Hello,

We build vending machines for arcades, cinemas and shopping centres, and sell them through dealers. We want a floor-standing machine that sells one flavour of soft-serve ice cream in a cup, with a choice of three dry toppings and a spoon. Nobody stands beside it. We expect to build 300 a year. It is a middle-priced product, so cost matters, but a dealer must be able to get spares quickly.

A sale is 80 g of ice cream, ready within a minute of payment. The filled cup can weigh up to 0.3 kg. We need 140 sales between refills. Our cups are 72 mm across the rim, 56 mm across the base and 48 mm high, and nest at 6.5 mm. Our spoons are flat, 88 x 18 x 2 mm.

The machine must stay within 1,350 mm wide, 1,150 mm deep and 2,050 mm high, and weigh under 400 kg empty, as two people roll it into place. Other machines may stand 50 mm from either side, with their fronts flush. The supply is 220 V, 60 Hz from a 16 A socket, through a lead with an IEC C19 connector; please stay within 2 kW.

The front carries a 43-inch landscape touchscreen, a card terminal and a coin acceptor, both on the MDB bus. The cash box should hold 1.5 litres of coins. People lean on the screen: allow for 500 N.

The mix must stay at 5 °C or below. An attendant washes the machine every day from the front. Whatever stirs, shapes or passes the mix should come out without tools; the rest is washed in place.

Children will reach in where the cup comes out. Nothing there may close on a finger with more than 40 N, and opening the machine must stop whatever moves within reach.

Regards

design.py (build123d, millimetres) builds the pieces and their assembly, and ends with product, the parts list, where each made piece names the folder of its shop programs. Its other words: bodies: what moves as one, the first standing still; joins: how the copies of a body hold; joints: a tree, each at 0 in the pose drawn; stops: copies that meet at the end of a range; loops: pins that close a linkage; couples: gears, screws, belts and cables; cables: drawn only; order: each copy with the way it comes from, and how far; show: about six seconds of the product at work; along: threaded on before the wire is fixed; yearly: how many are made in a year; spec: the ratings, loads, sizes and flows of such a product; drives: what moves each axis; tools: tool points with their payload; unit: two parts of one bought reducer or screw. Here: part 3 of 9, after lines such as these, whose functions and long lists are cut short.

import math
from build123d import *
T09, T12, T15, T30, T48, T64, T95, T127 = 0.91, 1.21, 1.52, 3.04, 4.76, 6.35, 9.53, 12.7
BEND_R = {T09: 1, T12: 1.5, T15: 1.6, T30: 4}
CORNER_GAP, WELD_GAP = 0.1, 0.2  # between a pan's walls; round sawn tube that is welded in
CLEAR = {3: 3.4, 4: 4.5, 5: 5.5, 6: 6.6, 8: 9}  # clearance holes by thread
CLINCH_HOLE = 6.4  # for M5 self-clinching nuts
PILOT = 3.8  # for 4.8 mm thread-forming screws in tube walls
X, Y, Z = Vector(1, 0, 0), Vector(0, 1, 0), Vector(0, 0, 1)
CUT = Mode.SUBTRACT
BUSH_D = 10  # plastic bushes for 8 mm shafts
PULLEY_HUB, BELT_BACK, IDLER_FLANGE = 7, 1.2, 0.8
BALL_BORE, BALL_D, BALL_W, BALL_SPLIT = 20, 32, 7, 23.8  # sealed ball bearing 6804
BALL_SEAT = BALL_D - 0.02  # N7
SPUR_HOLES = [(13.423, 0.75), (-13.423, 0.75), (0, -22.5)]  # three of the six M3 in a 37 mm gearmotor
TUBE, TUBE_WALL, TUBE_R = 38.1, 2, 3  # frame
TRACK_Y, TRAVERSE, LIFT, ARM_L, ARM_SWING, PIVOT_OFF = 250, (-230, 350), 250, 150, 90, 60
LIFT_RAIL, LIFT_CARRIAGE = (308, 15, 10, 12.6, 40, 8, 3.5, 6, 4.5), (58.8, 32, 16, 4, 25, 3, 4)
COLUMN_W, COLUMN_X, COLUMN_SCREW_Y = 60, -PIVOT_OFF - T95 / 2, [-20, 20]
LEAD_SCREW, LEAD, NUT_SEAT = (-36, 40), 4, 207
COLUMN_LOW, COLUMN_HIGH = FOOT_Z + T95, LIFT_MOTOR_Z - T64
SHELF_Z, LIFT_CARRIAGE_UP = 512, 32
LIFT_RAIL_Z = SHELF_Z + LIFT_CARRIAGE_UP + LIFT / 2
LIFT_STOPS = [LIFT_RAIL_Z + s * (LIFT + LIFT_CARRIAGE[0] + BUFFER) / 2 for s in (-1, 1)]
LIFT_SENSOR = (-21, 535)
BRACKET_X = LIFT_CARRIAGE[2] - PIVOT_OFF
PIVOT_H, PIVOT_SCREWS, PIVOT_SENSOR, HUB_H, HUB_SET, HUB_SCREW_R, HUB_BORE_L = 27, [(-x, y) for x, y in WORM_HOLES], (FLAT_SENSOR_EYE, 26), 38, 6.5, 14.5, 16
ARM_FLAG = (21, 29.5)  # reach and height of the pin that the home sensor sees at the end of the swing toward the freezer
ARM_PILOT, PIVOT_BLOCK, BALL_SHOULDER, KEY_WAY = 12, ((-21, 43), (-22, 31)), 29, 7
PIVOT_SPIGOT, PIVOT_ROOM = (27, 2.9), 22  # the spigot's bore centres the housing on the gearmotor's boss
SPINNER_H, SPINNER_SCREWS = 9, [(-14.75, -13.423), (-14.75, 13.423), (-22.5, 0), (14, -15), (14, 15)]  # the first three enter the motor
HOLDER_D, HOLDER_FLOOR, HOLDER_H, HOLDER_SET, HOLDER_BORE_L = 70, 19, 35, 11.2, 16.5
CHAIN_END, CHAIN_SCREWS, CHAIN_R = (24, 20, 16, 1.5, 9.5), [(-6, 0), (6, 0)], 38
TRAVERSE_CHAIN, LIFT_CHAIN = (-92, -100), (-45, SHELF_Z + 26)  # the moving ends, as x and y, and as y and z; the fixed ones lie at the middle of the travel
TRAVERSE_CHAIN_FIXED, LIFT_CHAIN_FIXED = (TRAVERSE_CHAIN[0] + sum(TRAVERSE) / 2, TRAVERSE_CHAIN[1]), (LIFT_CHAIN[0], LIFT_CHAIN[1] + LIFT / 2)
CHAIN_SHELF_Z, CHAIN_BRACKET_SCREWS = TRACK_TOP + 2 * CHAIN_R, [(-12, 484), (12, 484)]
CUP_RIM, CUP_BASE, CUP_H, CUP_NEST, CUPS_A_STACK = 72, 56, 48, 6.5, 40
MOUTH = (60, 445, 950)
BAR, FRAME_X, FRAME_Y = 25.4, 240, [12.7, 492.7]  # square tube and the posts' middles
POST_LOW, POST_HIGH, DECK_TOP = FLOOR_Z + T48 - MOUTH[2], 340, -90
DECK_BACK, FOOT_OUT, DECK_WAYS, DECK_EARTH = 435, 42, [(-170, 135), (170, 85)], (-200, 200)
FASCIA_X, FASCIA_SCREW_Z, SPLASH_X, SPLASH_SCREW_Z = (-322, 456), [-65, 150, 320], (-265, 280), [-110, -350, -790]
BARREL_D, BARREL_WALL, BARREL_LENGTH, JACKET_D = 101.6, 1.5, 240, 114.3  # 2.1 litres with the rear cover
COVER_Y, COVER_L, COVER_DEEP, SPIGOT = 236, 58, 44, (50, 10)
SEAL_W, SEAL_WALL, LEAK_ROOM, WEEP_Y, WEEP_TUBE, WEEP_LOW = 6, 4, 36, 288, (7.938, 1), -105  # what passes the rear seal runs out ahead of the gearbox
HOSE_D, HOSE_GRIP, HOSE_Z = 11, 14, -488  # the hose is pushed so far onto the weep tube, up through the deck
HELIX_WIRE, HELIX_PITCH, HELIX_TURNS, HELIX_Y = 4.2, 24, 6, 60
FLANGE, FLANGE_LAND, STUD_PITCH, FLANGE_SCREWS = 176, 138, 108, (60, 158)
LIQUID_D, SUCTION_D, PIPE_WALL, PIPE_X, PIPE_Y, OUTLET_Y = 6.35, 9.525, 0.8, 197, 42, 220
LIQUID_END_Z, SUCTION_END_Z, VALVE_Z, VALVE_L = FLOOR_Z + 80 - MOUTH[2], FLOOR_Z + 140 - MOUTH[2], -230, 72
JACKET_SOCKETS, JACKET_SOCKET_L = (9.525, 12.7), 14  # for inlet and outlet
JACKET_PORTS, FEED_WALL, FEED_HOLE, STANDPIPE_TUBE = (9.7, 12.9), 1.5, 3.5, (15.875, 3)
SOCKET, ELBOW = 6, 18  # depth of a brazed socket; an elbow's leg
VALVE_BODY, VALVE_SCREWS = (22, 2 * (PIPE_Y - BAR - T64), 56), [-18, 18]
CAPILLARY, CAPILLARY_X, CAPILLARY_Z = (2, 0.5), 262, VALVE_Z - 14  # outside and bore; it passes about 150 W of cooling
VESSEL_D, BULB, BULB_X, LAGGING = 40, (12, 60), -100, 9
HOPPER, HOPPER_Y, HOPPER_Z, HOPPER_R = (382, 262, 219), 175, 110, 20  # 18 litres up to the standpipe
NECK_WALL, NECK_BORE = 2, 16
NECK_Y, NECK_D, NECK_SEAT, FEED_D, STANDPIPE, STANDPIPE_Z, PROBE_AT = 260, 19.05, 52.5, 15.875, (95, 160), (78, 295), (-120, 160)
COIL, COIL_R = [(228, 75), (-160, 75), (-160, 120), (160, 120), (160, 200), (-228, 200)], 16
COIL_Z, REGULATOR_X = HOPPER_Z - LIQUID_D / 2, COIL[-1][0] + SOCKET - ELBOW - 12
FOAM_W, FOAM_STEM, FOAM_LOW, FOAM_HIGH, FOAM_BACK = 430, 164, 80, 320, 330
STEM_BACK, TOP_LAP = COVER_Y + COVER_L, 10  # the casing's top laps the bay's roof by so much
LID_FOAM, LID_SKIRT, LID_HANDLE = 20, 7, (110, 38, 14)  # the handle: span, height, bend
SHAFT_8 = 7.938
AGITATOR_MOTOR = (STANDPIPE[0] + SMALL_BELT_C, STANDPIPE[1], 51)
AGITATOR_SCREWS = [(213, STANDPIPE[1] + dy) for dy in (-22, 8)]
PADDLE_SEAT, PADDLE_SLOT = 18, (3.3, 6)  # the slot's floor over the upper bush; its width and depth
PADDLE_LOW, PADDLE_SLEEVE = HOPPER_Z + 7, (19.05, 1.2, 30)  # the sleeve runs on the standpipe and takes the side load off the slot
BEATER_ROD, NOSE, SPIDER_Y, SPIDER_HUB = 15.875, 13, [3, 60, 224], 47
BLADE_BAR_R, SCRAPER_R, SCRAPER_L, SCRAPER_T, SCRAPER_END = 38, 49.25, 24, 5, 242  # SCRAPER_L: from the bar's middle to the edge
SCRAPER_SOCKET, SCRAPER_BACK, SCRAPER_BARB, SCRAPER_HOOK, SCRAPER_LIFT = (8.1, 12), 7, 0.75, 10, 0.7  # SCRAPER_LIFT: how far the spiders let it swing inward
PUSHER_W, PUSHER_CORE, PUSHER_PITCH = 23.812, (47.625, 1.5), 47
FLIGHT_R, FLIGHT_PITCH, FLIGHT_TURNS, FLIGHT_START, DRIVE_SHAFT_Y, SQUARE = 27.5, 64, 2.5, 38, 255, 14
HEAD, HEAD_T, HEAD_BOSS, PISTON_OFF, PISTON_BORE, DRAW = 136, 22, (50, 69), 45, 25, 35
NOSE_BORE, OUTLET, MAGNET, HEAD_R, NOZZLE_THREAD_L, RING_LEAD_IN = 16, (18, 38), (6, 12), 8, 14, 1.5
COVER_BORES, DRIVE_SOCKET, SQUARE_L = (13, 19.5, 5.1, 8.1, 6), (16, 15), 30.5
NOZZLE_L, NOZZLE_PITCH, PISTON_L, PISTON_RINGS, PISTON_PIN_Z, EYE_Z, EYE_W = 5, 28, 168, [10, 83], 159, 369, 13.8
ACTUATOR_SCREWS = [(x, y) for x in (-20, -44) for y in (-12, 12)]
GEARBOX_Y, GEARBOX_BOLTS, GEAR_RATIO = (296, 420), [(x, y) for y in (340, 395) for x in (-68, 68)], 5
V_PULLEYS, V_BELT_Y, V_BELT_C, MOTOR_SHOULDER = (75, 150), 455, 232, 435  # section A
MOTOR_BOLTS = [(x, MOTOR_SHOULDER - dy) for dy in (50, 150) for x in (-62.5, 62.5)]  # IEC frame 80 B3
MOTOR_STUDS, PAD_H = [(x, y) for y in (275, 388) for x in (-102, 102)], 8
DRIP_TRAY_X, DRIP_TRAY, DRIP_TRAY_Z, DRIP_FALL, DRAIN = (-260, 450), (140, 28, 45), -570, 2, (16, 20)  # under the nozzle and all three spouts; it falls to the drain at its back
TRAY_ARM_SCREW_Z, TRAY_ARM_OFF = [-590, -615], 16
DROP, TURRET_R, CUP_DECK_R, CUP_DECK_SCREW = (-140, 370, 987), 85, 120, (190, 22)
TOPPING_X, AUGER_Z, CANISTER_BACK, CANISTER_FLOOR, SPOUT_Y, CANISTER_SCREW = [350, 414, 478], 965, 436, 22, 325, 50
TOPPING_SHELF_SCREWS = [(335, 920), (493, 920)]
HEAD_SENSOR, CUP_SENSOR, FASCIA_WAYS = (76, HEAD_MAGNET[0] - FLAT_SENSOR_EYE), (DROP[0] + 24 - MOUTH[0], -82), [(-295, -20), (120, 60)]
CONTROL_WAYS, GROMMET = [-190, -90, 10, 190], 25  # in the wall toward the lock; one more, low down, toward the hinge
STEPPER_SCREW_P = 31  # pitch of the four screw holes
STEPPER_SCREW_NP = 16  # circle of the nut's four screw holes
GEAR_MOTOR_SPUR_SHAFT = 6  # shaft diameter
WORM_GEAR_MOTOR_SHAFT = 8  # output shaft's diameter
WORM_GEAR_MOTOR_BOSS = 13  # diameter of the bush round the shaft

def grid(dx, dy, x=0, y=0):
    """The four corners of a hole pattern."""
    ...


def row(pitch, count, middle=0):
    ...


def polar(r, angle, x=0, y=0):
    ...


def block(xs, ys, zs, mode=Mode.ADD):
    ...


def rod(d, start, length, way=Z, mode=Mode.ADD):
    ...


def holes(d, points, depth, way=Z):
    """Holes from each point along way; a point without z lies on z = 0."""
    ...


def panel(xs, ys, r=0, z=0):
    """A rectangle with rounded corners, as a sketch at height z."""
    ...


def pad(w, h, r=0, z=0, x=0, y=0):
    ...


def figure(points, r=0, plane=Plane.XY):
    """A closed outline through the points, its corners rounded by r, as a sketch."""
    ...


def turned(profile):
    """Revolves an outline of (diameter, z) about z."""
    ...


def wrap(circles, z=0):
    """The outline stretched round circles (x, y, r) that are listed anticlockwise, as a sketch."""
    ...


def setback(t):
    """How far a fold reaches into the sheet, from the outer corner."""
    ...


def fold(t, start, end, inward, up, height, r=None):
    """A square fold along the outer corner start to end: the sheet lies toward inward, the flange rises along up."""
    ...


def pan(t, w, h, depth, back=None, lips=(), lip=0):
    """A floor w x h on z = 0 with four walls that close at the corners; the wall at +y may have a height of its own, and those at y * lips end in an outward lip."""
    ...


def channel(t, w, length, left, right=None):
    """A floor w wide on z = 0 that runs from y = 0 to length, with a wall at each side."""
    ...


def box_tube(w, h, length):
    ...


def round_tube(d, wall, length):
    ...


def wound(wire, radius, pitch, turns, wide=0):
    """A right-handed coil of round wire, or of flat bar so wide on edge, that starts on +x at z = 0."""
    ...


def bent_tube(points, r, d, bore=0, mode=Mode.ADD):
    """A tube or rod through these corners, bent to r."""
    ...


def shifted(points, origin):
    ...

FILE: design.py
def make_column():
    """The rail's seat is the face z = T95; y runs up from the foot."""
    high = COLUMN_HIGH - COLUMN_LOW
    with BuildPart() as column:
        block((-COLUMN_W / 2, COLUMN_W / 2), (0, high), (0, T95))
        holes(3, [(0, z - COLUMN_LOW) for z in row(LIFT_RAIL[4], LIFT_RAIL[5], LIFT_RAIL_Z)] + [(LIFT_SENSOR[0], LIFT_SENSOR[1] - COLUMN_LOW)], T95)
        holes(4, [(0, z - COLUMN_LOW) for z in LIFT_STOPS] + shifted(CHAIN_BRACKET_SCREWS, (0, -COLUMN_LOW)), T95)
        holes(4, [(y, 0, T95 / 2) for y in COLUMN_SCREW_Y], 12, Y)
        holes(4, [(y, high, T95 / 2) for y in COLUMN_SCREW_Y], 12, -Y)
    return column.part


def make_column_top():
    with BuildPart() as top:
        extrude(figure([(-72, -28), (-56, -28), (-13, 16), (-13, 63), (-59, 63), (-72, 30)], 4), T64)
        holes(22.4, [LEAD_SCREW], T64)  # NEMA 17 face
        holes(CLEAR[3], grid(STEPPER_SCREW_P, STEPPER_SCREW_P, *LEAD_SCREW), T64)
        holes(CLEAR[4], [(COLUMN_X, y) for y in COLUMN_SCREW_Y], T64)
    return top.part


def make_chain_bracket():
    """It lies on the column's back with z = 0, x across and y upward: the shelf draws the traverse chain, the mast holds the lift chain."""
    (x, y), (mast, fixed), low, top = TRAVERSE_CHAIN, LIFT_CHAIN_FIXED, CHAIN_BRACKET_SCREWS[0][1] - 9, CHAIN_SHELF_Z
    back, bend = -PIVOT_OFF - T95, top - setback(T30)
    with BuildPart() as bracket:
        extrude(figure([(-22, low), (12 - y, low), (12 - y, bend), (-y - 12, bend), (-y - 12, bend - 4), (12 - mast, bend - 4), (12 - mast, fixed + 14), (-mast - 12, fixed + 14), (-mast - 12, bend - 4), (-22, bend - 4)]), T30, dir=Z)
        fold(T30, (-y - 12, top, 0), (12 - y, top, 0), -Y, Z, back - x + 14)
        holes(CLEAR[4], CHAIN_BRACKET_SCREWS, T30)
        holes(3, [(-mast, fixed + along) for along, _ in CHAIN_SCREWS], T30)
        holes(3, [(-y, top, back - x + along) for along, _ in CHAIN_SCREWS], T30, -Y)
    return bracket.part


def make_chain_end():
    """The chain leaves toward +x, the leads toward -x."""
    long, wide, high, floor, _ = CHAIN_END
    with BuildPart() as end:
        block((-long / 2, long / 2), (-wide / 2, wide / 2), (0, high))
        block((-long / 2, long / 2), (2 - wide / 2, wide / 2 - 2), (floor, high), CUT)
        holes(CLEAR[3], CHAIN_SCREWS, floor)
    return end.part


def nut_screws():
    return [polar(STEPPER_SCREW_NP / 2, a, *LEAD_SCREW) for a in (0, 180)]


def make_lift_bracket():
    """The shelf's top is z = 0, the arm's pivot the origin."""
    root = BRACKET_X + setback(T30)
    with BuildPart() as bracket:
        with BuildSketch(Plane.XY.offset(-T30)) as shelf:
            add(figure([(root, -22), (43, -22), (43, 22), (-6, 22), (-22, 54), (-51, 54), (-51, 27), (root + 4, 27), (root + 4, 22), (root, 22)]))
            fillet(shelf.vertices().filter_by(lambda v: abs(v.X - root) > 0.1), 2)
        extrude(amount=T30)
        fold(T30, (BRACKET_X, -22, -T30), (BRACKET_X, 22, -T30), X, Z, 56)
        block((BRACKET_X, BRACKET_X + T30), (LIFT_CHAIN[0] - 11, -22), [LIFT_CHAIN[1] - SHELF_Z + s * 14 for s in (-1, 1)])  # ear for the cable chain
        holes(3, [(BRACKET_X, LIFT_CHAIN[0], LIFT_CHAIN[1] - SHELF_Z + along) for along, _ in CHAIN_SCREWS], T30, X)
        holes(PIVOT_SPIGOT[0] + 1, [(0, 0)], T30, -Z)
        holes(CLEAR[4], PIVOT_SCREWS, T30, -Z)
        holes(10.5, [LEAD_SCREW], T30, -Z)
        holes(3, nut_screws(), T30, -Z)
        holes(CLEAR[3], [(BRACKET_X, y, z) for y, z in grid(LIFT_CARRIAGE[4], LIFT_CARRIAGE[4], 0, LIFT_CARRIAGE_UP)], T30, X)
    return bracket.part


def make_pivot_housing():
    with BuildPart() as housing:
        extrude(panel(*PIVOT_BLOCK, 5), PIVOT_H)
        rod(PIVOT_SPIGOT[0], (0, 0, 0), PIVOT_SPIGOT[1], -Z)
        holes(WORM_GEAR_MOTOR_BOSS + 0.02, [(0, 0, -PIVOT_SPIGOT[1])], PIVOT_H)
        holes(PIVOT_ROOM, [(0, 0, 0.5)], PIVOT_H)
        holes(BALL_SHOULDER, [(0, 0, PIVOT_H)], 2 * BALL_W + 1, -Z)
        holes(BALL_SEAT, [(0, 0, PIVOT_H)], 2 * BALL_W, -Z)
        holes(CLEAR[4], PIVOT_SCREWS, PIVOT_H)
        holes(KEY_WAY, [(0, 0, HUB_SET)], 22, -Y)  # way for the key to the set screw
        holes(3, [(*PIVOT_SENSOR, PIVOT_H)], 7, -Z)
    return housing.part


def hub_screws():
    return [polar(HUB_SCREW_R, 45 + 90 * k) for k in range(4)]


def make_arm_hub():
    journal = BALL_BORE - 0.03  # a slip fit with retaining compound, so that nothing is pressed through the balls
    with BuildPart() as hub:
        turned([(0, 1), (journal - 1, 1), (journal, 1.5), (journal, PIVOT_H), (23, PIVOT_H), (23, HUB_H - 6), (38, HUB_H - 6), (38, HUB_H), (ARM_PILOT - 0.05, HUB_H), (ARM_PILOT - 0.05, HUB_H + 3), (0, HUB_H + 3)])
        holes(WORM_GEAR_MOTOR_SHAFT, [(0, 0)], HUB_BORE_L)
        holes(4, [(0, 0, HUB_SET)], BALL_BORE, -Y)
        holes(4, [(*p, HUB_H) for p in hub_screws()], 6, -Z)
        holes(3, [(-12, 0, ARM_FLAG[1])], 24, X)
    return hub.part


def make_cup_arm():
    with BuildPart() as arm:
        with BuildSketch():
            add(wrap([(0, 0, 21), (ARM_L, 0, 28)]))
            add(wrap([(38, 0, 11), (ARM_L - 50, 0, 15)]), mode=CUT)
        extrude(amount=T64)
        holes(ARM_PILOT, [(0, 0)], T64)
        holes(CLEAR[4], hub_screws(), T64)
        holes(12.5, [(ARM_L, 0)], T64)
        holes(CLEAR[3], shifted(SPINNER_SCREWS[:3], (ARM_L, 0)), T64)
        holes(3, shifted(SPINNER_SCREWS[3:], (ARM_L, 0)), T64)
    return arm.part


def make_spinner_housing():
    with BuildPart() as housing:
        turned([(BALL_SHOULDER, 0), (53, 0), (53, SPINNER_H), (BALL_D + 0.6, SPINNER_H), (BALL_SEAT, SPINNER_H - 0.3), (BALL_SEAT, SPINNER_H - BALL_W), (BALL_SHOULDER, SPINNER_H - BALL_W)])
        holes(CLEAR[3], SPINNER_SCREWS, SPINNER_H)
    return housing.part


def cup_d(z):
    """A cup's outside at z over its base."""
    return CUP_BASE + (CUP_RIM - 4 - CUP_BASE) * z / CUP_H


def make_cup_holder():
    """It overhangs the bearing as a splash cover, and its floor is closed over the motor's shaft."""
    mouth, journal = cup_d(HOLDER_H - HOLDER_FLOOR) + 0.4, BALL_BORE + 0.03
    with BuildPart() as holder:
        turned([(0, 1), (journal - 1, 1), (journal, 1.5), (journal, SPINNER_H), (23, SPINNER_H), (23, 14), (HOLDER_D, 14), (HOLDER_D, HOLDER_H), (mouth + 5, HOLDER_H),
                (mouth - 1, HOLDER_H - 4), (CUP_BASE + 0.4, HOLDER_FLOOR), (0, HOLDER_FLOOR)])
        holes(GEAR_MOTOR_SPUR_SHAFT, [(0, 0)], HOLDER_BORE_L)
        holes(3, [(0, 0, HOLDER_SET)], 12, X)
    return holder.part


def make_cups(count):
    """Nested paper cups; the lowest stands on z = 0."""
    top = CUP_H + (count - 1) * CUP_NEST
    rims = [p for k in range(count) for z in [CUP_H + k * CUP_NEST] for p in ((CUP_RIM - 4, z - 2.5), (CUP_RIM, z - 2.5), (CUP_RIM, z), (CUP_RIM - 4, z))]
    with BuildPart() as cups:
        turned([(0, 0), (CUP_BASE, 0), (cup_d(CUP_H - 2.5), CUP_H - 2.5), *rims[1:-1], (CUP_RIM - 5.2, top), (CUP_BASE - 1.2, top - CUP_H + 3), (0, top - CUP_H + 3)])
    return cups.part


# ---------------------------------------------------------------- freezer frame
def make_freezer_front_post():
    with BuildPart() as post:
        box_tube(BAR, BAR, POST_HIGH - POST_LOW)
        holes(PILOT, [(0, -BAR / 2, z - POST_LOW) for z in FASCIA_SCREW_Z + SPLASH_SCREW_Z + TRAY_ARM_SCREW_Z], TUBE_WALL, Y)
    return post.part


def make_freezer_rear_post():
    with BuildPart() as post:
        box_tube(BAR, BAR, DECK_TOP - T48 - POST_LOW)
    return post.part


def make_freezer_side_rail():
    with BuildPart() as rail:
        box_tube(BAR, BAR, FRAME_Y[1] - FRAME_Y[0] - BAR)
    return rail.part


def make_freezer_cross_rail():
    with BuildPart() as rail:
        box_tube(BAR, BAR, 2 * FRAME_X - BAR)
    return rail.part


def make_freezer_foot():
    """The post stands on the origin; a bolt goes through one of the three holes."""
    with BuildPart() as foot:
        extrude(panel((-18, FOOT_OUT + 14), (-39, 39), 6), T48)
        holes(CLEAR[8], [(FOOT_OUT, y) for y in (-25, 0, 25)], T48)
    return foot.part


def make_deck():
    with BuildPart() as deck:
        extrude(panel((4 - FRAME_X - BAR / 2, FRAME_X + BAR / 2 - 4), (BAR + 1, DECK_BACK - 4), 3), T48)
        holes(CLEAR[8], GEARBOX_BOLTS + MOTOR_STUDS, T48)
        holes(5, [*AGITATOR_SCREWS, DECK_EARTH], T48)
        holes(22, [(PIPE_X, PIPE_Y)], T48)
        extrude(pad(SUCTION_D + 2 * LAGGING + 3, 2 * PIPE_Y, 15, x=-PIPE_X, y=16), T48, mode=CUT)
        holes(HOSE_D + 2, [(0, WEEP_Y)], T48)
        holes(GROMMET, DECK_WAYS, T48)
    return deck.part


def fascia_nuts():
    """Where the actuator's brackets, the cup deck and the topping shelf are screwed on."""
    return ([(s * (x - EYE_W / 2), EYE_Z - HEAD / 2 + y) for s in (1, -1) for x, y in ACTUATOR_SCREWS]
            + [(DROP[0] + x - MOUTH[0], DROP[2] + CUP_DECK_SCREW[1] - MOUTH[2]) for x in row(CUP_DECK_SCREW[0], 2)]
            + [(x - MOUTH[0], z - MOUTH[2]) for x, z in TOPPING_SHELF_SCREWS])


def make_fascia():
    """Seen from the front, its back on z = 0."""
    augers = [(x - MOUTH[0], AUGER_Z - MOUTH[2]) for x in TOPPING_X]
    with BuildPart() as fascia:
        extrude(panel(FASCIA_X, (DECK_TOP - 4, POST_HIGH), 8), T30)
        extrude(pad(HEAD + 4, HEAD + 4, 9), T30, mode=CUT)
        holes(CLEAR[6], grid(*FLANGE_SCREWS), T30)
        holes(CLEAR[5], [(s * FRAME_X, z) for s in (-1, 1) for z in FASCIA_SCREW_Z], T30)
        holes(CLINCH_HOLE, fascia_nuts(), T30)
        holes(12.3, augers, T30)
        holes(CLEAR[3], [p for auger in augers for p in shifted([(-x, -y) for x, y in SPUR_HOLES], auger)], T30)
        holes(3, [HEAD_SENSOR], T30)
        holes(8, [CUP_SENSOR], T30)
        holes(GROMMET, FASCIA_WAYS, T30)
    return fascia.part


def make_splash_panel():
    """With the fascia it closes the bay's front."""
    (left, right), low, foot = SPLASH_X, POST_LOW - T48 + 0.5, FRAME_X - 19
    with BuildPart() as splash:
        extrude(figure([(left, POST_LOW + 0.5), (-foot, POST_LOW + 0.5), (-foot, low), (foot, low), (foot, POST_LOW + 0.5), (right, POST_LOW + 0.5), (right, DECK_TOP - 4.5), (left, DECK_TOP - 4.5)]), T09)
        holes(CLEAR[5], [(s * FRAME_X, z) for s in (-1, 1) for z in SPLASH_SCREW_Z + TRAY_ARM_SCREW_Z], T09)
        holes(GROMMET, [(0, HOSE_Z)], T09)
    return splash.part


def make_drip_tray():
    """y runs along it from its left end, and its back lies at -x."""
    (left, right), (deep, front, back), (d, off) = DRIP_TRAY_X, DRIP_TRAY, DRAIN
    with BuildPart() as tray:
        channel(T09, deep, right - left, back, front)
        holes(d, [(off - deep / 2, -left)], T09)  # over the waste tub
    return tray.part


def make_drip_tray_end():
    deep, front, back = DRIP_TRAY
    with BuildPart() as end:
        extrude(figure([(-deep / 2, 0), (deep / 2, 0), (deep / 2, front), (-deep / 2, back)], 1.5), T09)
    return end.part


def make_tray_arm():
    """Its foot lies on z = 0, and y counts from the tray's lowest edge; the tray lifts out over the hook."""
    slope, reach, low = math.tan(math.radians(DRIP_FALL)), DRIP_TRAY[0] + 3, TRAY_ARM_SCREW_Z[1] - DRIP_TRAY_Z - 10
    side, top = -TRAY_ARM_OFF, slope * reach
    with BuildPart() as arm:
        block((side + setback(T30), 10), (low, -8), (0, T30))
        fold(T30, (side, low, 0), (side, -8, 0), X, Z, 20)
        extrude(figure([(low, 20), (-8, 20), (-8, 10), (slope * 8, 10), (slope * (reach - 2), reach), (top + 8, reach), (top + 8, reach + 8), (top - 12, reach + 8)], plane=Plane.YZ.offset(side)), T30, dir=X)
        holes(CLEAR[5], [(0, z - DRIP_TRAY_Z) for z in TRAY_ARM_SCREW_Z], T30)
    return arm.part


def make_waste_tub():
    with BuildPart() as tub:
        turned([(0, 0), (150, 0), (176, 200), (184, 200), (184, 206), (173, 206), (147, 2), (0, 2)])
    return tub.part


# ---------------------------------------------------------------- cylinder and hopper
def make_barrel():
    with BuildPart() as barrel:
        round_tube(BARREL_D, BARREL_WALL, BARREL_LENGTH)
    return barrel.part


def helix_r():
    return (BARREL_D + HELIX_WIRE) / 2 + WELD_GAP


def make_jacket_helix():
    """It leads the refrigerant round the barrel."""
    with BuildPart() as helix:
        wound(HELIX_WIRE, helix_r(), HELIX_PITCH, HELIX_TURNS)
    return helix.part


def make_jacket():
    with BuildPart() as jacket:
        round_tube(JACKET_D, BARREL_WALL, COVER_Y + 6 - T95)
        holes(JACKET_PORTS[0], [(0, 0, PIPE_Y - T95)], JACKET_D, X)
        holes(JACKET_PORTS[1], [(0, 0, OUTLET_Y - T95)], JACKET_D, -X)
    return jacket.part


def make_front_flange():
    """The head seals on the land; round it a spacer keeps the cold from the fascia."""
    with BuildPart() as flange:
        extrude(pad(FLANGE, FLANGE, 12), T95 - T30)
        extrude(pad(FLANGE_LAND, FLANGE_LAND, HEAD_R), T95)
        holes(BARREL_D + 2 * WELD_GAP, [(0, 0)], T95)
        holes(8, grid(STUD_PITCH, STUD_PITCH), T95)
        holes(6, grid(*FLANGE_SCREWS), T95)
        holes(CLEAR[4], [HEAD_SENSOR], T95)  # room for the tip of the reed switch's screw
    return flange.part


def make_flange_spacer():
    with BuildPart() as spacer:
        extrude(pad(FLANGE, FLANGE, 12), T30)
        extrude(pad(FLANGE_LAND + 1, FLANGE_LAND + 1, HEAD_R), T30, mode=CUT)
        holes(CLEAR[6], grid(*FLANGE_SCREWS), T30)
        holes(CLEAR[4], [HEAD_SENSOR], T30)
    return spacer.part


def jacket_socket(d):
    with BuildPart() as socket:
        round_tube(d, BARREL_WALL, JACKET_SOCKET_L)
    return socket.part


def make_inlet_socket():
    return jacket_socket(JACKET_SOCKETS[0])


def make_outlet_socket():
    return jacket_socket(JACKET_SOCKETS[1])


def cover_d():
    return JACKET_D - 2 * BARREL_WALL - 2 * WELD_GAP


def make_rear_cover():
    """The seal's lip runs on the bowl's floor; the room behind it drains through the weep tube."""
    outer, bore, socket, seat, end = cover_d(), BARREL_D - 2 * BARREL_WALL, BARREL_D + 2 * WELD_GAP, BARREL_LENGTH - COVER_Y, COVER_L + SPIGOT[1]
    with BuildPart() as cover:
        turned([(socket, 0), (outer, 0), (outer, COVER_L), (SPIGOT[0] - 0.05, COVER_L), (SPIGOT[0] - 0.05, end - 1), (SPIGOT[0] - 2.05, end), (LEAK_ROOM, end),
                (LEAK_ROOM, COVER_DEEP + SEAL_WALL), (22, COVER_DEEP + SEAL_WALL), (22, COVER_DEEP), (bore, COVER_DEEP), (bore, seat), (socket, seat)])
        holes(COVER_BORES[0], [(0, -40, NECK_Y - COVER_Y)], 20, -Y)
        holes(COVER_BORES[1], [(0, -NECK_SEAT, NECK_Y - COVER_Y)], 10, -Y)
        holes(COVER_BORES[2], [(outer / 2, 0, COVER_DEEP + 6)], 20, -X)  # pocket for the temperature probe
        holes(COVER_BORES[4], [(0, 0, WEEP_Y - COVER_Y)], outer, Y)
        holes(COVER_BORES[3], [(0, outer / 2 - SOCKET, WEEP_Y - COVER_Y)], outer, Y)
    return cover.part


def make_weep_tube():
    with BuildPart() as tube:
        round_tube(*WEEP_TUBE, SOCKET - cover_d() / 2 - WEEP_LOW)
    return tube.part


def make_shaft_seal():
    """A V-ring, 7.5 wide when free and stretched onto its 20 mm seat. It turns with the beater and comes out on its shaft for washing."""
    with BuildPart() as seal:
        turned([(19.4, 0), (26, 0), (28, 3.9), (22.5, 3.9), (22.5, 4.3), (28, 5.4), (28, SEAL_W + 0.2), (26.5, SEAL_W + 0.2), (19.4, 4.7)])
    return seal.part


def make_feed_neck():
    """It is reamed for the feed tube after welding."""
    with BuildPart() as neck:
        round_tube(NECK_D, (NECK_D - NECK_BORE) / 2, HOPPER_Z + T12 - NECK_SEAT)
    return neck.part


def make_feed_tube():
    """Mix enters by the cross hole, air by the open top."""
    with BuildPart() as tube:
        round_tube(FEED_D, FEED_WALL, STANDPIPE_Z[1] + 5 - NECK_SEAT)
        holes(FEED_HOLE, [(0, 0, HOPPER_Z + 6 - NECK_SEAT)], FEED_D, -Y)
    return tube.part


def make_hopper_floor():
    with BuildPart() as floor:
        extrude(pad(HOPPER[0] + 5, HOPPER[1] + 5, HOPPER_R + 4), T12)
        holes(NECK_D + 0.25, [(0, NECK_Y - HOPPER_Y)], T12)
        holes(STANDPIPE_TUBE[0] + 2 * WELD_GAP, [(STANDPIPE[0], STANDPIPE[1] - HOPPER_Y)], T12)
        holes(8.2, [(PROBE_AT[0], PROBE_AT[1] - HOPPER_Y)], T12)
    return floor.part


def make_hopper_half():
    """An end wall on z = 0 with half of each long wall; two are welded face to face."""
    half, corner = HOPPER[1] / 2, HOPPER_R + T12
    with BuildPart() as wall:
        block((corner - half, half - corner), (0, HOPPER[2]), (0, T12))
        for s in (-1, 1):
            fold(T12, (s * half, 0, 0), (s * half, HOPPER[2], 0), X * -s, Z, HOPPER[0] / 2, HOPPER_R)
    return wall.part


def lid_inside(play):
    return HOPPER[0] + 5 - 2 * (T09 + play), HOPPER[1] + 5 - 2 * (T09 + play)


def make_hopper_lid():
    """Its corners are welded and ground."""
    with BuildPart() as lid:
        pan(T09, HOPPER[0] + 5, HOPPER[1] + 5, 2 * T09 + LID_FOAM + LID_SKIRT)
    return lid.part


def make_lid_foam():
    with BuildPart() as foam:
        extrude(pad(*lid_inside(1)), LID_FOAM)
    return foam.part


def make_lid_liner():
    """Bonded to the foam board, and sealed round its edge with food-grade silicone."""
    with BuildPart() as liner:
        extrude(pad(*lid_inside(0.1)), T09)
    return liner.part


def handle_corners():
    span, high, _ = LID_HANDLE
    return [(-span / 2, 0, 0), (-span / 2, 0, high), (span / 2, 0, high), (span / 2, 0, 0)]


def make_lid_handle():
    with BuildPart() as handle:
        bent_tube(handle_corners(), LID_HANDLE[2], SHAFT_8)
    return handle.part


def make_standpipe():
    with BuildPart() as pipe:
        length = STANDPIPE_Z[1] - STANDPIPE_Z[0]
        round_tube(*STANDPIPE_TUBE, length)
        holes(BUSH_D, [(0, 0, 0), (0, 0, length - 5)], 5)  # seats for the bushes
    return pipe.part


def make_hopper_coil():
    with BuildPart() as coil:
        bent_tube([(*p, 0) for p in COIL], COIL_R, LIQUID_D, LIQUID_D - 2 * PIPE_WALL)
    return coil.part


def capillary_corners():
    """From the second solenoid valve, round the frame's rail, to the hopper's coil."""
    return [(PIPE_X + 20 - SOCKET, PIPE_Y, CAPILLARY_Z), (CAPILLARY_X, PIPE_Y, CAPILLARY_Z), (CAPILLARY_X, COIL[0][1], COIL_Z), (COIL[0][0] + SOCKET, COIL[0][1], COIL_Z)]


def make_hopper_capillary():
    with BuildPart() as tube:
        bent_tube(capillary_corners(), COIL_R, *CAPILLARY)
    return tube.part


def make_capillary_coupling():
    """The coil's end lies on z = 0."""
    with BuildPart() as coupling:
        turned([(LIQUID_D + 0.1, -SOCKET), (LIQUID_D + 2.4, -SOCKET), (LIQUID_D + 2.4, 2), (5, 5), (5, 2 * SOCKET), (CAPILLARY[0] + 0.1, 2 * SOCKET), (CAPILLARY[0] + 0.1, 0), (LIQUID_D + 0.1, 0)])
    return coupling.part


def return_corners():
    """From the pressure regulator down into the accumulator's side."""
    socket = ELBOW + 12 - SOCKET
    return [(REGULATOR_X, COIL[-1][1], COIL_Z - socket), (REGULATOR_X, COIL[-1][1], 0), (-PIPE_X - socket, COIL[-1][1], 0)]


def make_hopper_return():
    with BuildPart() as tube:
        bent_tube(return_corners(), COIL_R, LIQUID_D, LIQUID_D - 2 * PIPE_WALL)
    return tube.part


def make_pipe(d, length):
    with BuildPart() as pipe:
        round_tube(d, PIPE_WALL, length)
    return pipe.part


def stub_length():
    return PIPE_X - ELBOW - 6 - (JACKET_D / 2 - BARREL_WALL)


def make_inlet_stub():
    return make_pipe(LIQUID_D, stub_length())


def make_outlet_stub():
    return make_pipe(SUCTION_D, stub_length())


def make_upper_liquid_line():
    return make_pipe(LIQUID_D, -ELBOW - 6 - (VALVE_Z + VALVE_L / 2 - SOCKET))


def make_lower_liquid_line():
    return make_pipe(LIQUID_D, VALVE_Z - VALVE_L / 2 + SOCKET - (LIQUID_END_Z + ELBOW - SOCKET))


def make_suction_line():
    return make_pipe(SUCTION_D, -ELBOW - 6 - (SUCTION_END_Z + ELBOW - SOCKET))


def sockets(d, ends, mode):
    """Brazing sockets for tube d: each end is a point inside the body, a way out and a length."""
    for start, way, length in ends:
        if mode == Mode.ADD:
            rod(d + 2.4, start, length, way)
        else:
            holes(d - 2 * PIPE_WALL, [start], length, way)
            holes(d + 0.1, [tuple(Vector(start) + way * length)], SOCKET + 0.02, -way)


def make_elbow(d):
    ends = [((0, 0, 0), Y, ELBOW), ((0, 0, 0), Z, ELBOW)]
    with BuildPart() as elbow:
        Box(d + 3, d + 3, d + 3)
        fillet(elbow.edges(), d / 3)
        sockets(d, ends, Mode.ADD)
        sockets(d, ends, CUT)
    return elbow.part


def make_expansion_valve():
    ends = [((0, 0, 0), -X, ELBOW + 12), ((0, 0, 0), -Z, ELBOW + 12)]
    with BuildPart() as valve:
        Box(20, 20, 24)
        turned([(0, 12), (14, 12), (14, 18), (42, 21), (42, 25), (10, 30), (0, 30)])  # diaphragm head
        sockets(LIQUID_D, ends, Mode.ADD)
        sockets(LIQUID_D, ends, CUT)
    return valve.part


def make_pressure_regulator():
    """It holds the hopper's coil at -3 C, so that the mix doesn't freeze to the floor while the cylinder boils at -25 C."""
    ends = [((0, 0, 0), X, ELBOW + 12), ((0, 0, 0), -Z, ELBOW + 12)]
    with BuildPart() as valve:
        Box(20, 20, 24)
        turned([(0, 12), (20, 12), (22, 16), (22, 62), (16, 66), (16, 78), (0, 78)])  # spring case and cap
        sockets(LIQUID_D, ends, Mode.ADD)
        sockets(LIQUID_D, ends, CUT)
    return valve.part


def make_valve_bulb():
    """With its strap; the outlet stub lies along z, and the bulb on top of it toward +y."""
    (d, length), rise = BULB, (SUCTION_D + BULB[0]) / 2
    with BuildPart() as bulb:
        rod(d, (0, rise + 0.02, 0), length)
        fillet(bulb.edges().filter_by(GeomType.CIRCLE), 3)
        extrude(wrap([(0, 0, SUCTION_D / 2 + 0.5), (0, rise, d / 2 + 0.5)], length / 2 - 6), 12)
        holes(SUCTION_D, [(0, 0)], length)
    return bulb.part


def make_solenoid_valves():
    """One seat for the cylinder's line, one for the hopper's capillary."""
    ends, (_, deep, _) = [((0, 0, 0), way, VALVE_L / 2) for way in (Z, -Z)], VALVE_BODY
    with BuildPart() as valve:
        Box(*VALVE_BODY)
        for z in (-14, 14):
            rod(26, (0, deep / 2, z), 40, Y)  # coils
        rod(5, (0, 0, CAPILLARY_Z - VALVE_Z), 20, X)
        sockets(LIQUID_D, ends, Mode.ADD)
        sockets(LIQUID_D, ends, CUT)
        holes(CAPILLARY[0] + 0.1, [(0, 0, CAPILLARY_Z - VALVE_Z)], 20, X)
        holes(4, [(0, -deep / 2, z) for z in VALVE_SCREWS], 7, Y)
    return valve.part


def make_valve_bracket():
    """Seen from the front; it is welded to the back of the frame's post."""
    with BuildPart() as bracket:
        extrude(panel((-12, FRAME_X + 8 - PIPE_X), (-28, 28), 3), T64)
        holes(CLEAR[4], [(0, z) for z in VALVE_SCREWS], T64)
    return bracket.part


def make_accumulator():
    run = OUTLET_Y - PIPE_Y
    ends, side = [((0, run, 0), X, ELBOW + 12), ((0, 0, 0), -Z, ELBOW + 12)], [((0, COIL[-1][1] - PIPE_Y, 0), -X, ELBOW + 12)]  # the side one is the hopper's
    with BuildPart() as vessel:
        rod(VESSEL_D, (0, -20, 0), run + 40, Y)
        fillet(vessel.edges().filter_by(GeomType.CIRCLE), 10)
        sockets(SUCTION_D, ends, Mode.ADD)
        sockets(LIQUID_D, side, Mode.ADD)
        rod(VESSEL_D - 3, (0, -10, 0), run + 20, Y, CUT)
        sockets(SUCTION_D, ends, CUT)
        sockets(LIQUID_D, side, CUT)
    return vessel.part


def make_suction_lagging():
    """Closed-cell sleeve and tape over all that the cold gas passes, and over the bulb."""
    casing, low, (rx, ry, _), socket = FOAM_STEM / 2 + T09, SUCTION_END_Z + ELBOW, return_corners()[0], ELBOW + 12
    with BuildPart() as lagging:
        for grow, mode in ((2 * LAGGING, Mode.ADD), (0, CUT)):
            rod(VESSEL_D + grow, (-PIPE_X, PIPE_Y - 20 - grow / 2, 0), OUTLET_Y - PIPE_Y + 40 + grow, Y, mode)
            rod(SUCTION_D + grow, (-PIPE_X, PIPE_Y, low), -low, Z, mode)
            rod(SUCTION_D + BULB[0] + 2 + grow, (-casing, OUTLET_Y, BULB[0] / 2), PIPE_X - casing, -X, mode)
            rod(LIQUID_D + 2.4 + grow, (rx, ry, -grow / 2), COIL_Z - 12 + grow / 2, Z, mode)
            rod(LIQUID_D + 2.4 + grow, (rx, ry, 0), -PIPE_X - rx, X, mode)
        rod(SUCTION_D + 2.4, (-PIPE_X, PIPE_Y, 0), socket, -Z, CUT)
        bent_tube(return_corners(), COIL_R, LIQUID_D + 1, mode=CUT)
        holes(3, [(BULB_X + 8, OUTLET_Y, 0)], 40)  # the bulb's capillary
    return lagging.part


def make_valve_lagging():
    """It leaves the diaphragm head bare, which must stay warmer than the bulb."""
    run = PIPE_X - FOAM_STEM / 2 - T09
    with BuildPart() as lagging:
        extrude(pad(20 + 2 * LAGGING, 20 + 2 * LAGGING, LAGGING, 17), 17 + ELBOW + 12, -Z)
        rod(LIQUID_D + 2 * LAGGING, (0, 0, 0), run, -X)
        Box(20, 20, 24, mode=CUT)
        rod(14, (0, 0, 0), 20, mode=CUT)
        for way in (-X, -Z):
            rod(LIQUID_D + 2.4, (0, 0, 0), ELBOW + 12, way, CUT)
        rod(LIQUID_D, (0, 0, 0), run, -X, CUT)
    return lagging.part

def make_foam():
    with BuildPart() as foam:
        extrude(panel((-FOAM_W / 2, FOAM_W / 2), (T95 + T09, FOAM_BACK), BEND_R[T09], FOAM_LOW), FOAM_HIGH - FOAM_LOW)
        extrude(Plane.XZ * panel((-FOAM_STEM / 2, FOAM_STEM / 2), (DECK_TOP + T09, FOAM_LOW + 2), BEND_R[T09], -STEM_BACK), STEM_BACK - T95 - T09)
        extrude(pad(*HOPPER[:2], HOPPER_R + T12, HOPPER_Z, y=HOPPER_Y), HOPPER[2], mode=CUT)
        extrude(pad(HOPPER[0] + 5.2, HOPPER[1] + 5.2, HOPPER_R + 4, HOPPER_Z - LIQUID_D, y=HOPPER_Y), LIQUID_D + T12, mode=CUT)
        holes(JACKET_D + 0.1, [(0, 0, 0)], FOAM_BACK, Y)
        holes(NECK_D + 0.1, [(0, NECK_Y)], HOPPER_Z)
        holes(STANDPIPE_TUBE[0] + 0.1, [STANDPIPE], HOPPER_Z)
        holes(12.8, [PROBE_AT], HOPPER_Z)
        holes(WEEP_TUBE[0] + 0.1, [(0, WEEP_Y)], -WEEP_LOW, -Z)
        for x, y in (COIL[0], COIL[-1]):
            holes(LIQUID_D + 1, [(0, y, COIL_Z)], FOAM_W, X * math.copysign(1, x))
        for d, socket, y, way in zip((LIQUID_D, SUCTION_D), JACKET_SOCKETS, (PIPE_Y, OUTLET_Y), (X, -X)):
            holes(d + 0.1, [(0, y, 0)], FOAM_W, way)
            holes(socket + 0.1, [(0, y, 0)], JACKET_D / 2 - BARREL_WALL + JACKET_SOCKET_L, way)
        holes(5.1, [(0, COVER_Y + COVER_DEEP + 6, 0)], FOAM_W, X)
    return foam.part


def make_stem_channel():
    """The casing round the cylinder; it lies on the deck, and the flange closes its front."""
    wide, axis = FOAM_STEM + 2 * T09, -DECK_TOP
    with BuildPart() as stem:
        channel(T09, wide, STEM_BACK - T95, FOAM_LOW - T09 - DECK_TOP)
        holes(WEEP_TUBE[0] + 1, [(0, WEEP_Y - T95)], T09)
        holes(LIQUID_D + 1, [(0, PIPE_Y - T95, axis)], wide, X)
        holes(6, [(0, COVER_Y + COVER_DEEP + 6 - T95, axis)], wide, X)
        holes(SUCTION_D + 1, [(0, OUTLET_Y - T95, axis)], wide, -X)
    return stem.part


def make_stem_back():
    with BuildPart() as back:
        extrude(panel((-FOAM_STEM / 2 - T09, FOAM_STEM / 2 + T09), (DECK_TOP, FOAM_LOW - T09), 1), T09)
        holes(SPIGOT[0] + 1, [(0, 0)], T09)
    return back.part


def make_casing_floor():
    """The foam is injected through the probe's hole, which is then sealed."""
    with BuildPart() as floor:
        extrude(panel((-FOAM_W / 2 - T09, FOAM_W / 2 + T09), (T95, FOAM_BACK + T09), 1), T09)
        block((-FOAM_STEM / 2, FOAM_STEM / 2), (0, STEM_BACK), (0, T09), CUT)
        holes(STANDPIPE_TUBE[0] + 1, [STANDPIPE], T09)
        holes(13, [PROBE_AT], T09)
    return floor.part


def make_casing_half():
    """An end wall on z = 0 with half of each long wall. The coil's end passes one hole; the other lets the air out as the foam rises, and is plugged."""
    middle = (T95 + FOAM_BACK + T09) / 2
    with BuildPart() as half:
        channel(T09, FOAM_BACK + T09 - T95, FOAM_HIGH - FOAM_LOW, FOAM_W / 2 + T09)
        holes(LIQUID_D + 2, [(middle - COIL[0][1], COIL_Z - FOAM_LOW), (COIL[-1][1] - middle, COIL_Z - FOAM_LOW)], T09)
    return half.part


def make_casing_top():
    """It is welded on all round once the foam is poured and trimmed."""
    side = FOAM_W / 2 + T09 + TOP_LAP
    with BuildPart() as top:
        extrude(panel((-side, side), (0.2, FOAM_BACK + T09 + TOP_LAP), 2), T09)
        extrude(pad(HOPPER[0] + WELD_GAP, HOPPER[1] + WELD_GAP, HOPPER_R + T12, y=HOPPER_Y), T09, mode=CUT)
    return top.part


def make_hopper_probe():
    with BuildPart() as probe:
        turned([(0, -34), (8, -34), (8, -3), (12, -3), (12, 0), (8, 0), (8, 10), (4, 12), (4, 45), (0, 45)])
    return probe.part


# ---------------------------------------------------------------- agitator
def make_agitator_shaft():
    seat, (wide, deep) = STANDPIPE_Z[1] + 1 + PADDLE_SEAT - (AGITATOR_MOTOR[2] + PULLEY_HUB), PADDLE_SLOT
    with BuildPart() as shaft:
        rod(SHAFT_8, (0, 0, 0), seat + deep)
        extrude(pad(2 * SHAFT_8, wide, 0, seat), deep, mode=CUT)
    return shaft.part


def make_agitator_paddle():
    """Its bridge lies in the shaft's slot and lifts out for washing; y counts from the upper bush."""
    low, gap = PADDLE_LOW - STANDPIPE_Z[1], PADDLE_SLEEVE[0] / 2 + 0.05
    half = [(4.15, PADDLE_SEAT), (4.15, 10), (gap, 10), (gap, low), (80, low), (80, low + 30), (24, low + 60), (24, 22), (16, 30)]
    with BuildPart() as paddle:
        extrude(figure(half + [(-x, y) for x, y in half[::-1]]), T30)
    return paddle.part


def make_paddle_sleeve():
    with BuildPart() as sleeve:
        round_tube(*PADDLE_SLEEVE)
    return sleeve.part


def make_agitator_bracket():
    """The motor's face lies under the top flange, at the origin; the foot slides to tension the belt."""
    low, web = DECK_TOP - AGITATOR_MOTOR[2], 34
    with BuildPart() as bracket:
        block((-20, web + T30 - setback(T30)), (-32, 18), (0, T30))
        fold(T30, (web + T30, -32, T30), (web + T30, 18, T30), -X, -Z, T30 - low - setback(T30))
        fold(T30, (web, -32, low), (web, 18, low), Z, X, 35)
        holes(12.3, [(0, 0)], T30)
        holes(CLEAR[3], SPUR_HOLES, T30)
        with BuildSketch(Plane.XY.offset(low)):
            with Locations(*[(x - AGITATOR_MOTOR[0], y - AGITATOR_MOTOR[1]) for x, y in AGITATOR_SCREWS]):
                SlotCenterToCenter(4, CLEAR[5])
        extrude(amount=T30, mode=CUT)
    return bracket.part


# ---------------------------------------------------------------- beater and its drive
def make_beater_rod():
    with BuildPart() as bar:
        rod(BEATER_ROD, (0, 0, 0), NOSE + DRIVE_SHAFT_Y + 15)
    return bar.part


def scraper_seat():
    """A scraper's place on its bar: x points to the edge, which leads, so that the product presses it on the wall."""
    angle = math.degrees(math.acos((SCRAPER_R ** 2 - BLADE_BAR_R ** 2 - SCRAPER_L ** 2) / (2 * BLADE_BAR_R * SCRAPER_L)))
    return Pos(BLADE_BAR_R, 0) * Rot(0, 0, angle)


def make_beater_spider():
    """Each arm holds a blade bar, and has a shoulder under the scraper."""
    boss, under = SCRAPER_SOCKET[1] / 2 + 0.5, SCRAPER_T / 2 + SCRAPER_LIFT
    shoulder = (scraper_seat() * Pos(14, under + 2)).position
    with BuildSketch() as arm:
        add(wrap([(0, 0, 8), (BLADE_BAR_R, 0, boss), (shoulder.X, shoulder.Y, 3)]))
        add(scraper_seat() * panel((boss + 0.5, SCRAPER_L), (-boss - 1, under)), mode=CUT)
    with BuildPart() as spider:
        with BuildSketch():
            Circle(SPIDER_HUB / 2)  # the flight and the pusher's core are welded to this rim
            with PolarLocations(0, 3):
                add(arm.sketch)
        extrude(amount=T48)
        holes(16.1, [(0, 0)], T48)
        holes(8.1, [polar(BLADE_BAR_R, 120 * k) for k in range(3)], T48)
    return spider.part


def make_blade_bar():
    with BuildPart() as bar:
        rod(SHAFT_8, (0, 0, 0), SPIDER_Y[2] + T48 - SPIDER_Y[1])
    return bar.part


def pusher_r():
    return (PUSHER_CORE[0] + PUSHER_W) / 2 + 0.05


def make_beater_pusher():
    """One turn of a flat auger, 1.6 clear of the wall; it presses the product out through the head."""
    with BuildPart() as pusher:
        wound(T48, pusher_r(), PUSHER_PITCH, 1, PUSHER_W)
    return pusher.part


def make_pusher_core():
    with BuildPart() as core:
        round_tube(*PUSHER_CORE, SPIDER_Y[1] - SPIDER_Y[0] - T48)
    return core.part


def make_beater_flight():
    with BuildPart() as flight:
        wound(SHAFT_8, FLIGHT_R, FLIGHT_PITCH, FLIGHT_TURNS)
    return flight.part


def scraper_section():
    """The corners of its section, round the bar's middle: blade, inner jaw, socket and barbed outer jaw."""
    (inner, outer), half = (d / 2 for d in SCRAPER_SOCKET), SCRAPER_T / 2
    barb = inner - SCRAPER_BARB
    return [(SCRAPER_L, 0), (SCRAPER_L - 0.3, 0.5), (SCRAPER_L - 7, half), (SCRAPER_BACK, half), (3, outer), (0, outer), (-4, outer - 0.9), (-4, inner), *[polar(inner, 90 - 15 * k) for k in range(15)],
            (-2.4, -barb), (-3, -barb), (-5, -inner - 0.5), (-5, 0.4 - outer), (3, 0.4 - outer), (SCRAPER_BACK, -half), (SCRAPER_L - 5, -half)]


def scraper_lengths():
    """Along it: where the socket begins and ends, between the spiders, and where the blade ends."""
    return T48 + 0.5, SPIDER_Y[2] - SPIDER_Y[1] - 0.5, SCRAPER_END - SPIDER_Y[1]


def make_scraper():
    """The bar backs it all along, and two hooks keep it on."""
    (front, rear, end), size = scraper_lengths(), SCRAPER_SOCKET[1]
    with BuildPart() as scraper:
        extrude(figure(scraper_section()), end, dir=Z)
        for span in ((0, front), (rear, end)):
            block((-size, SCRAPER_BACK + 0.5), (-size, size), span, CUT)
        block((-size, 1), (-size, 0), (front + SCRAPER_HOOK, rear - SCRAPER_HOOK), CUT)
    return scraper.part


def make_drive_shaft():
    (socket, deep), collar = DRIVE_SOCKET, COVER_Y + COVER_DEEP - SEAL_W - DRIVE_SHAFT_Y
    with BuildPart() as shaft:
        turned([(0, deep), (socket, deep), (socket, 0), (28, 0), (28, collar), (20, collar), (20, 79.5), (18, 80.5), (0, 80.5)])
        with BuildSketch(Plane.XY.offset(80.5 - SQUARE_L)):
            Rectangle(30, 30)
            Rectangle(SQUARE, SQUARE, mode=CUT)
        extrude(amount=SQUARE_L, mode=CUT)
    return shaft.part


def make_gearbox_housing():
    front, rear = GEARBOX_Y
    with BuildPart() as housing:
        rod(104, (0, front, 0), rear - front, Y)
        chamfer(housing.edges().filter_by(GeomType.CIRCLE), 6)
        rod(112, (0, front + 56, 0), 16, Y)
        block((-36, 36), (front + 28, rear - 10), (DECK_TOP, -20))
        extrude(panel((-82, 82), (front + 28, rear - 10), 8, DECK_TOP), 12)
        holes(SPIGOT[0], [(0, front, 0)], 9, Y)
        holes(30.1, [(0, front, 0)], 49.5, Y)
        holes(19.1, [(0, front, 0)], rear - front, Y)
        holes(CLEAR[8], [(*p, DECK_TOP) for p in GEARBOX_BOLTS], 12)
    return housing.part


def make_gearbox_output():
    with BuildPart() as hub:
        rod(30, (0, 0, 10), 39)
        extrude(pad(SQUARE + 0.15, SQUARE + 0.15, 0, 10), 30, mode=CUT)
        holes(19.1, [(0, 0, 43)], 6)
    return hub.part


def make_gearbox_input():
    length = V_BELT_Y + 20 - GEARBOX_Y[0]
    with BuildPart() as shaft:
        rod(19, (0, 0, 43.5), length - 43.5)
        block((-3, 3), (0, 12), (length - 35, length - 5))  # key 6 x 6
    return shaft.part


def v_groove(pitch_d, play=0):
    """Half-widths of an A belt's section at its inner and outer face: (diameter, half-width)."""
    return (pitch_d - 9.4, 3.7 + play), (pitch_d + 6.6, 6.5 + play)


def make_v_pulley(pitch_d):
    """The groove's middle is z = 0; the keyway lies toward +y, the set screw toward -x."""
    (inner, narrow), (outer, wide) = v_groove(pitch_d, 0.03)
    with BuildPart() as pulley:
        turned([(19, -10), (outer, -10), (outer, -wide), (inner - 8, 1.4 - narrow), (inner - 8, narrow - 1.4), (outer, wide), (outer, 10), (42, 10), (42, 22), (19, 22)])
        block((-3, 3), (0, 12.3), (-10, 22), CUT)
        holes(6, [(0, 0, 14.5)], 21, -X)
        if pitch_d > 100:
            holes(28, [(*polar(42, 60 * k + 30), -10) for k in range(6)], 20)
    return pulley.part


def make_v_belt():
    """Round the large pulley at the origin and the small one below it."""
    large, small = V_PULLEYS[1], V_PULLEYS[0]
    lean = math.degrees(math.asin((large - small) / 2 / V_BELT_C))

    def section(pitch_d, y, angle):
        (inner, narrow), (outer, wide) = v_groove(pitch_d)
        return Pos(0, y) * Rot(0, 0, angle) * figure([(inner / 2, -narrow), (outer / 2, -wide), (outer / 2, wide), (inner / 2, narrow)], plane=Plane.XZ)

    with BuildPart() as belt:
        revolve(section(large, 0, -lean), Axis.Z, 180 + 2 * lean)
        revolve(section(small, -V_BELT_C, 180 + lean), Axis((0, -V_BELT_C, 0), Z), 180 - 2 * lean)
        for angle, heading in ((-lean, -90 - lean), (180 + lean, lean - 90)):
            extrude(section(large, 0, angle), V_BELT_C * math.cos(math.radians(lean)), dir=polar(1, heading))
    return belt.part


def make_motor_plate():
    with BuildPart() as plate:
        extrude(panel((-120, 120), (258, 405), 10), T48)
        holes(CLEAR[8], MOTOR_BOLTS + MOTOR_STUDS, T48)
    return plate.part
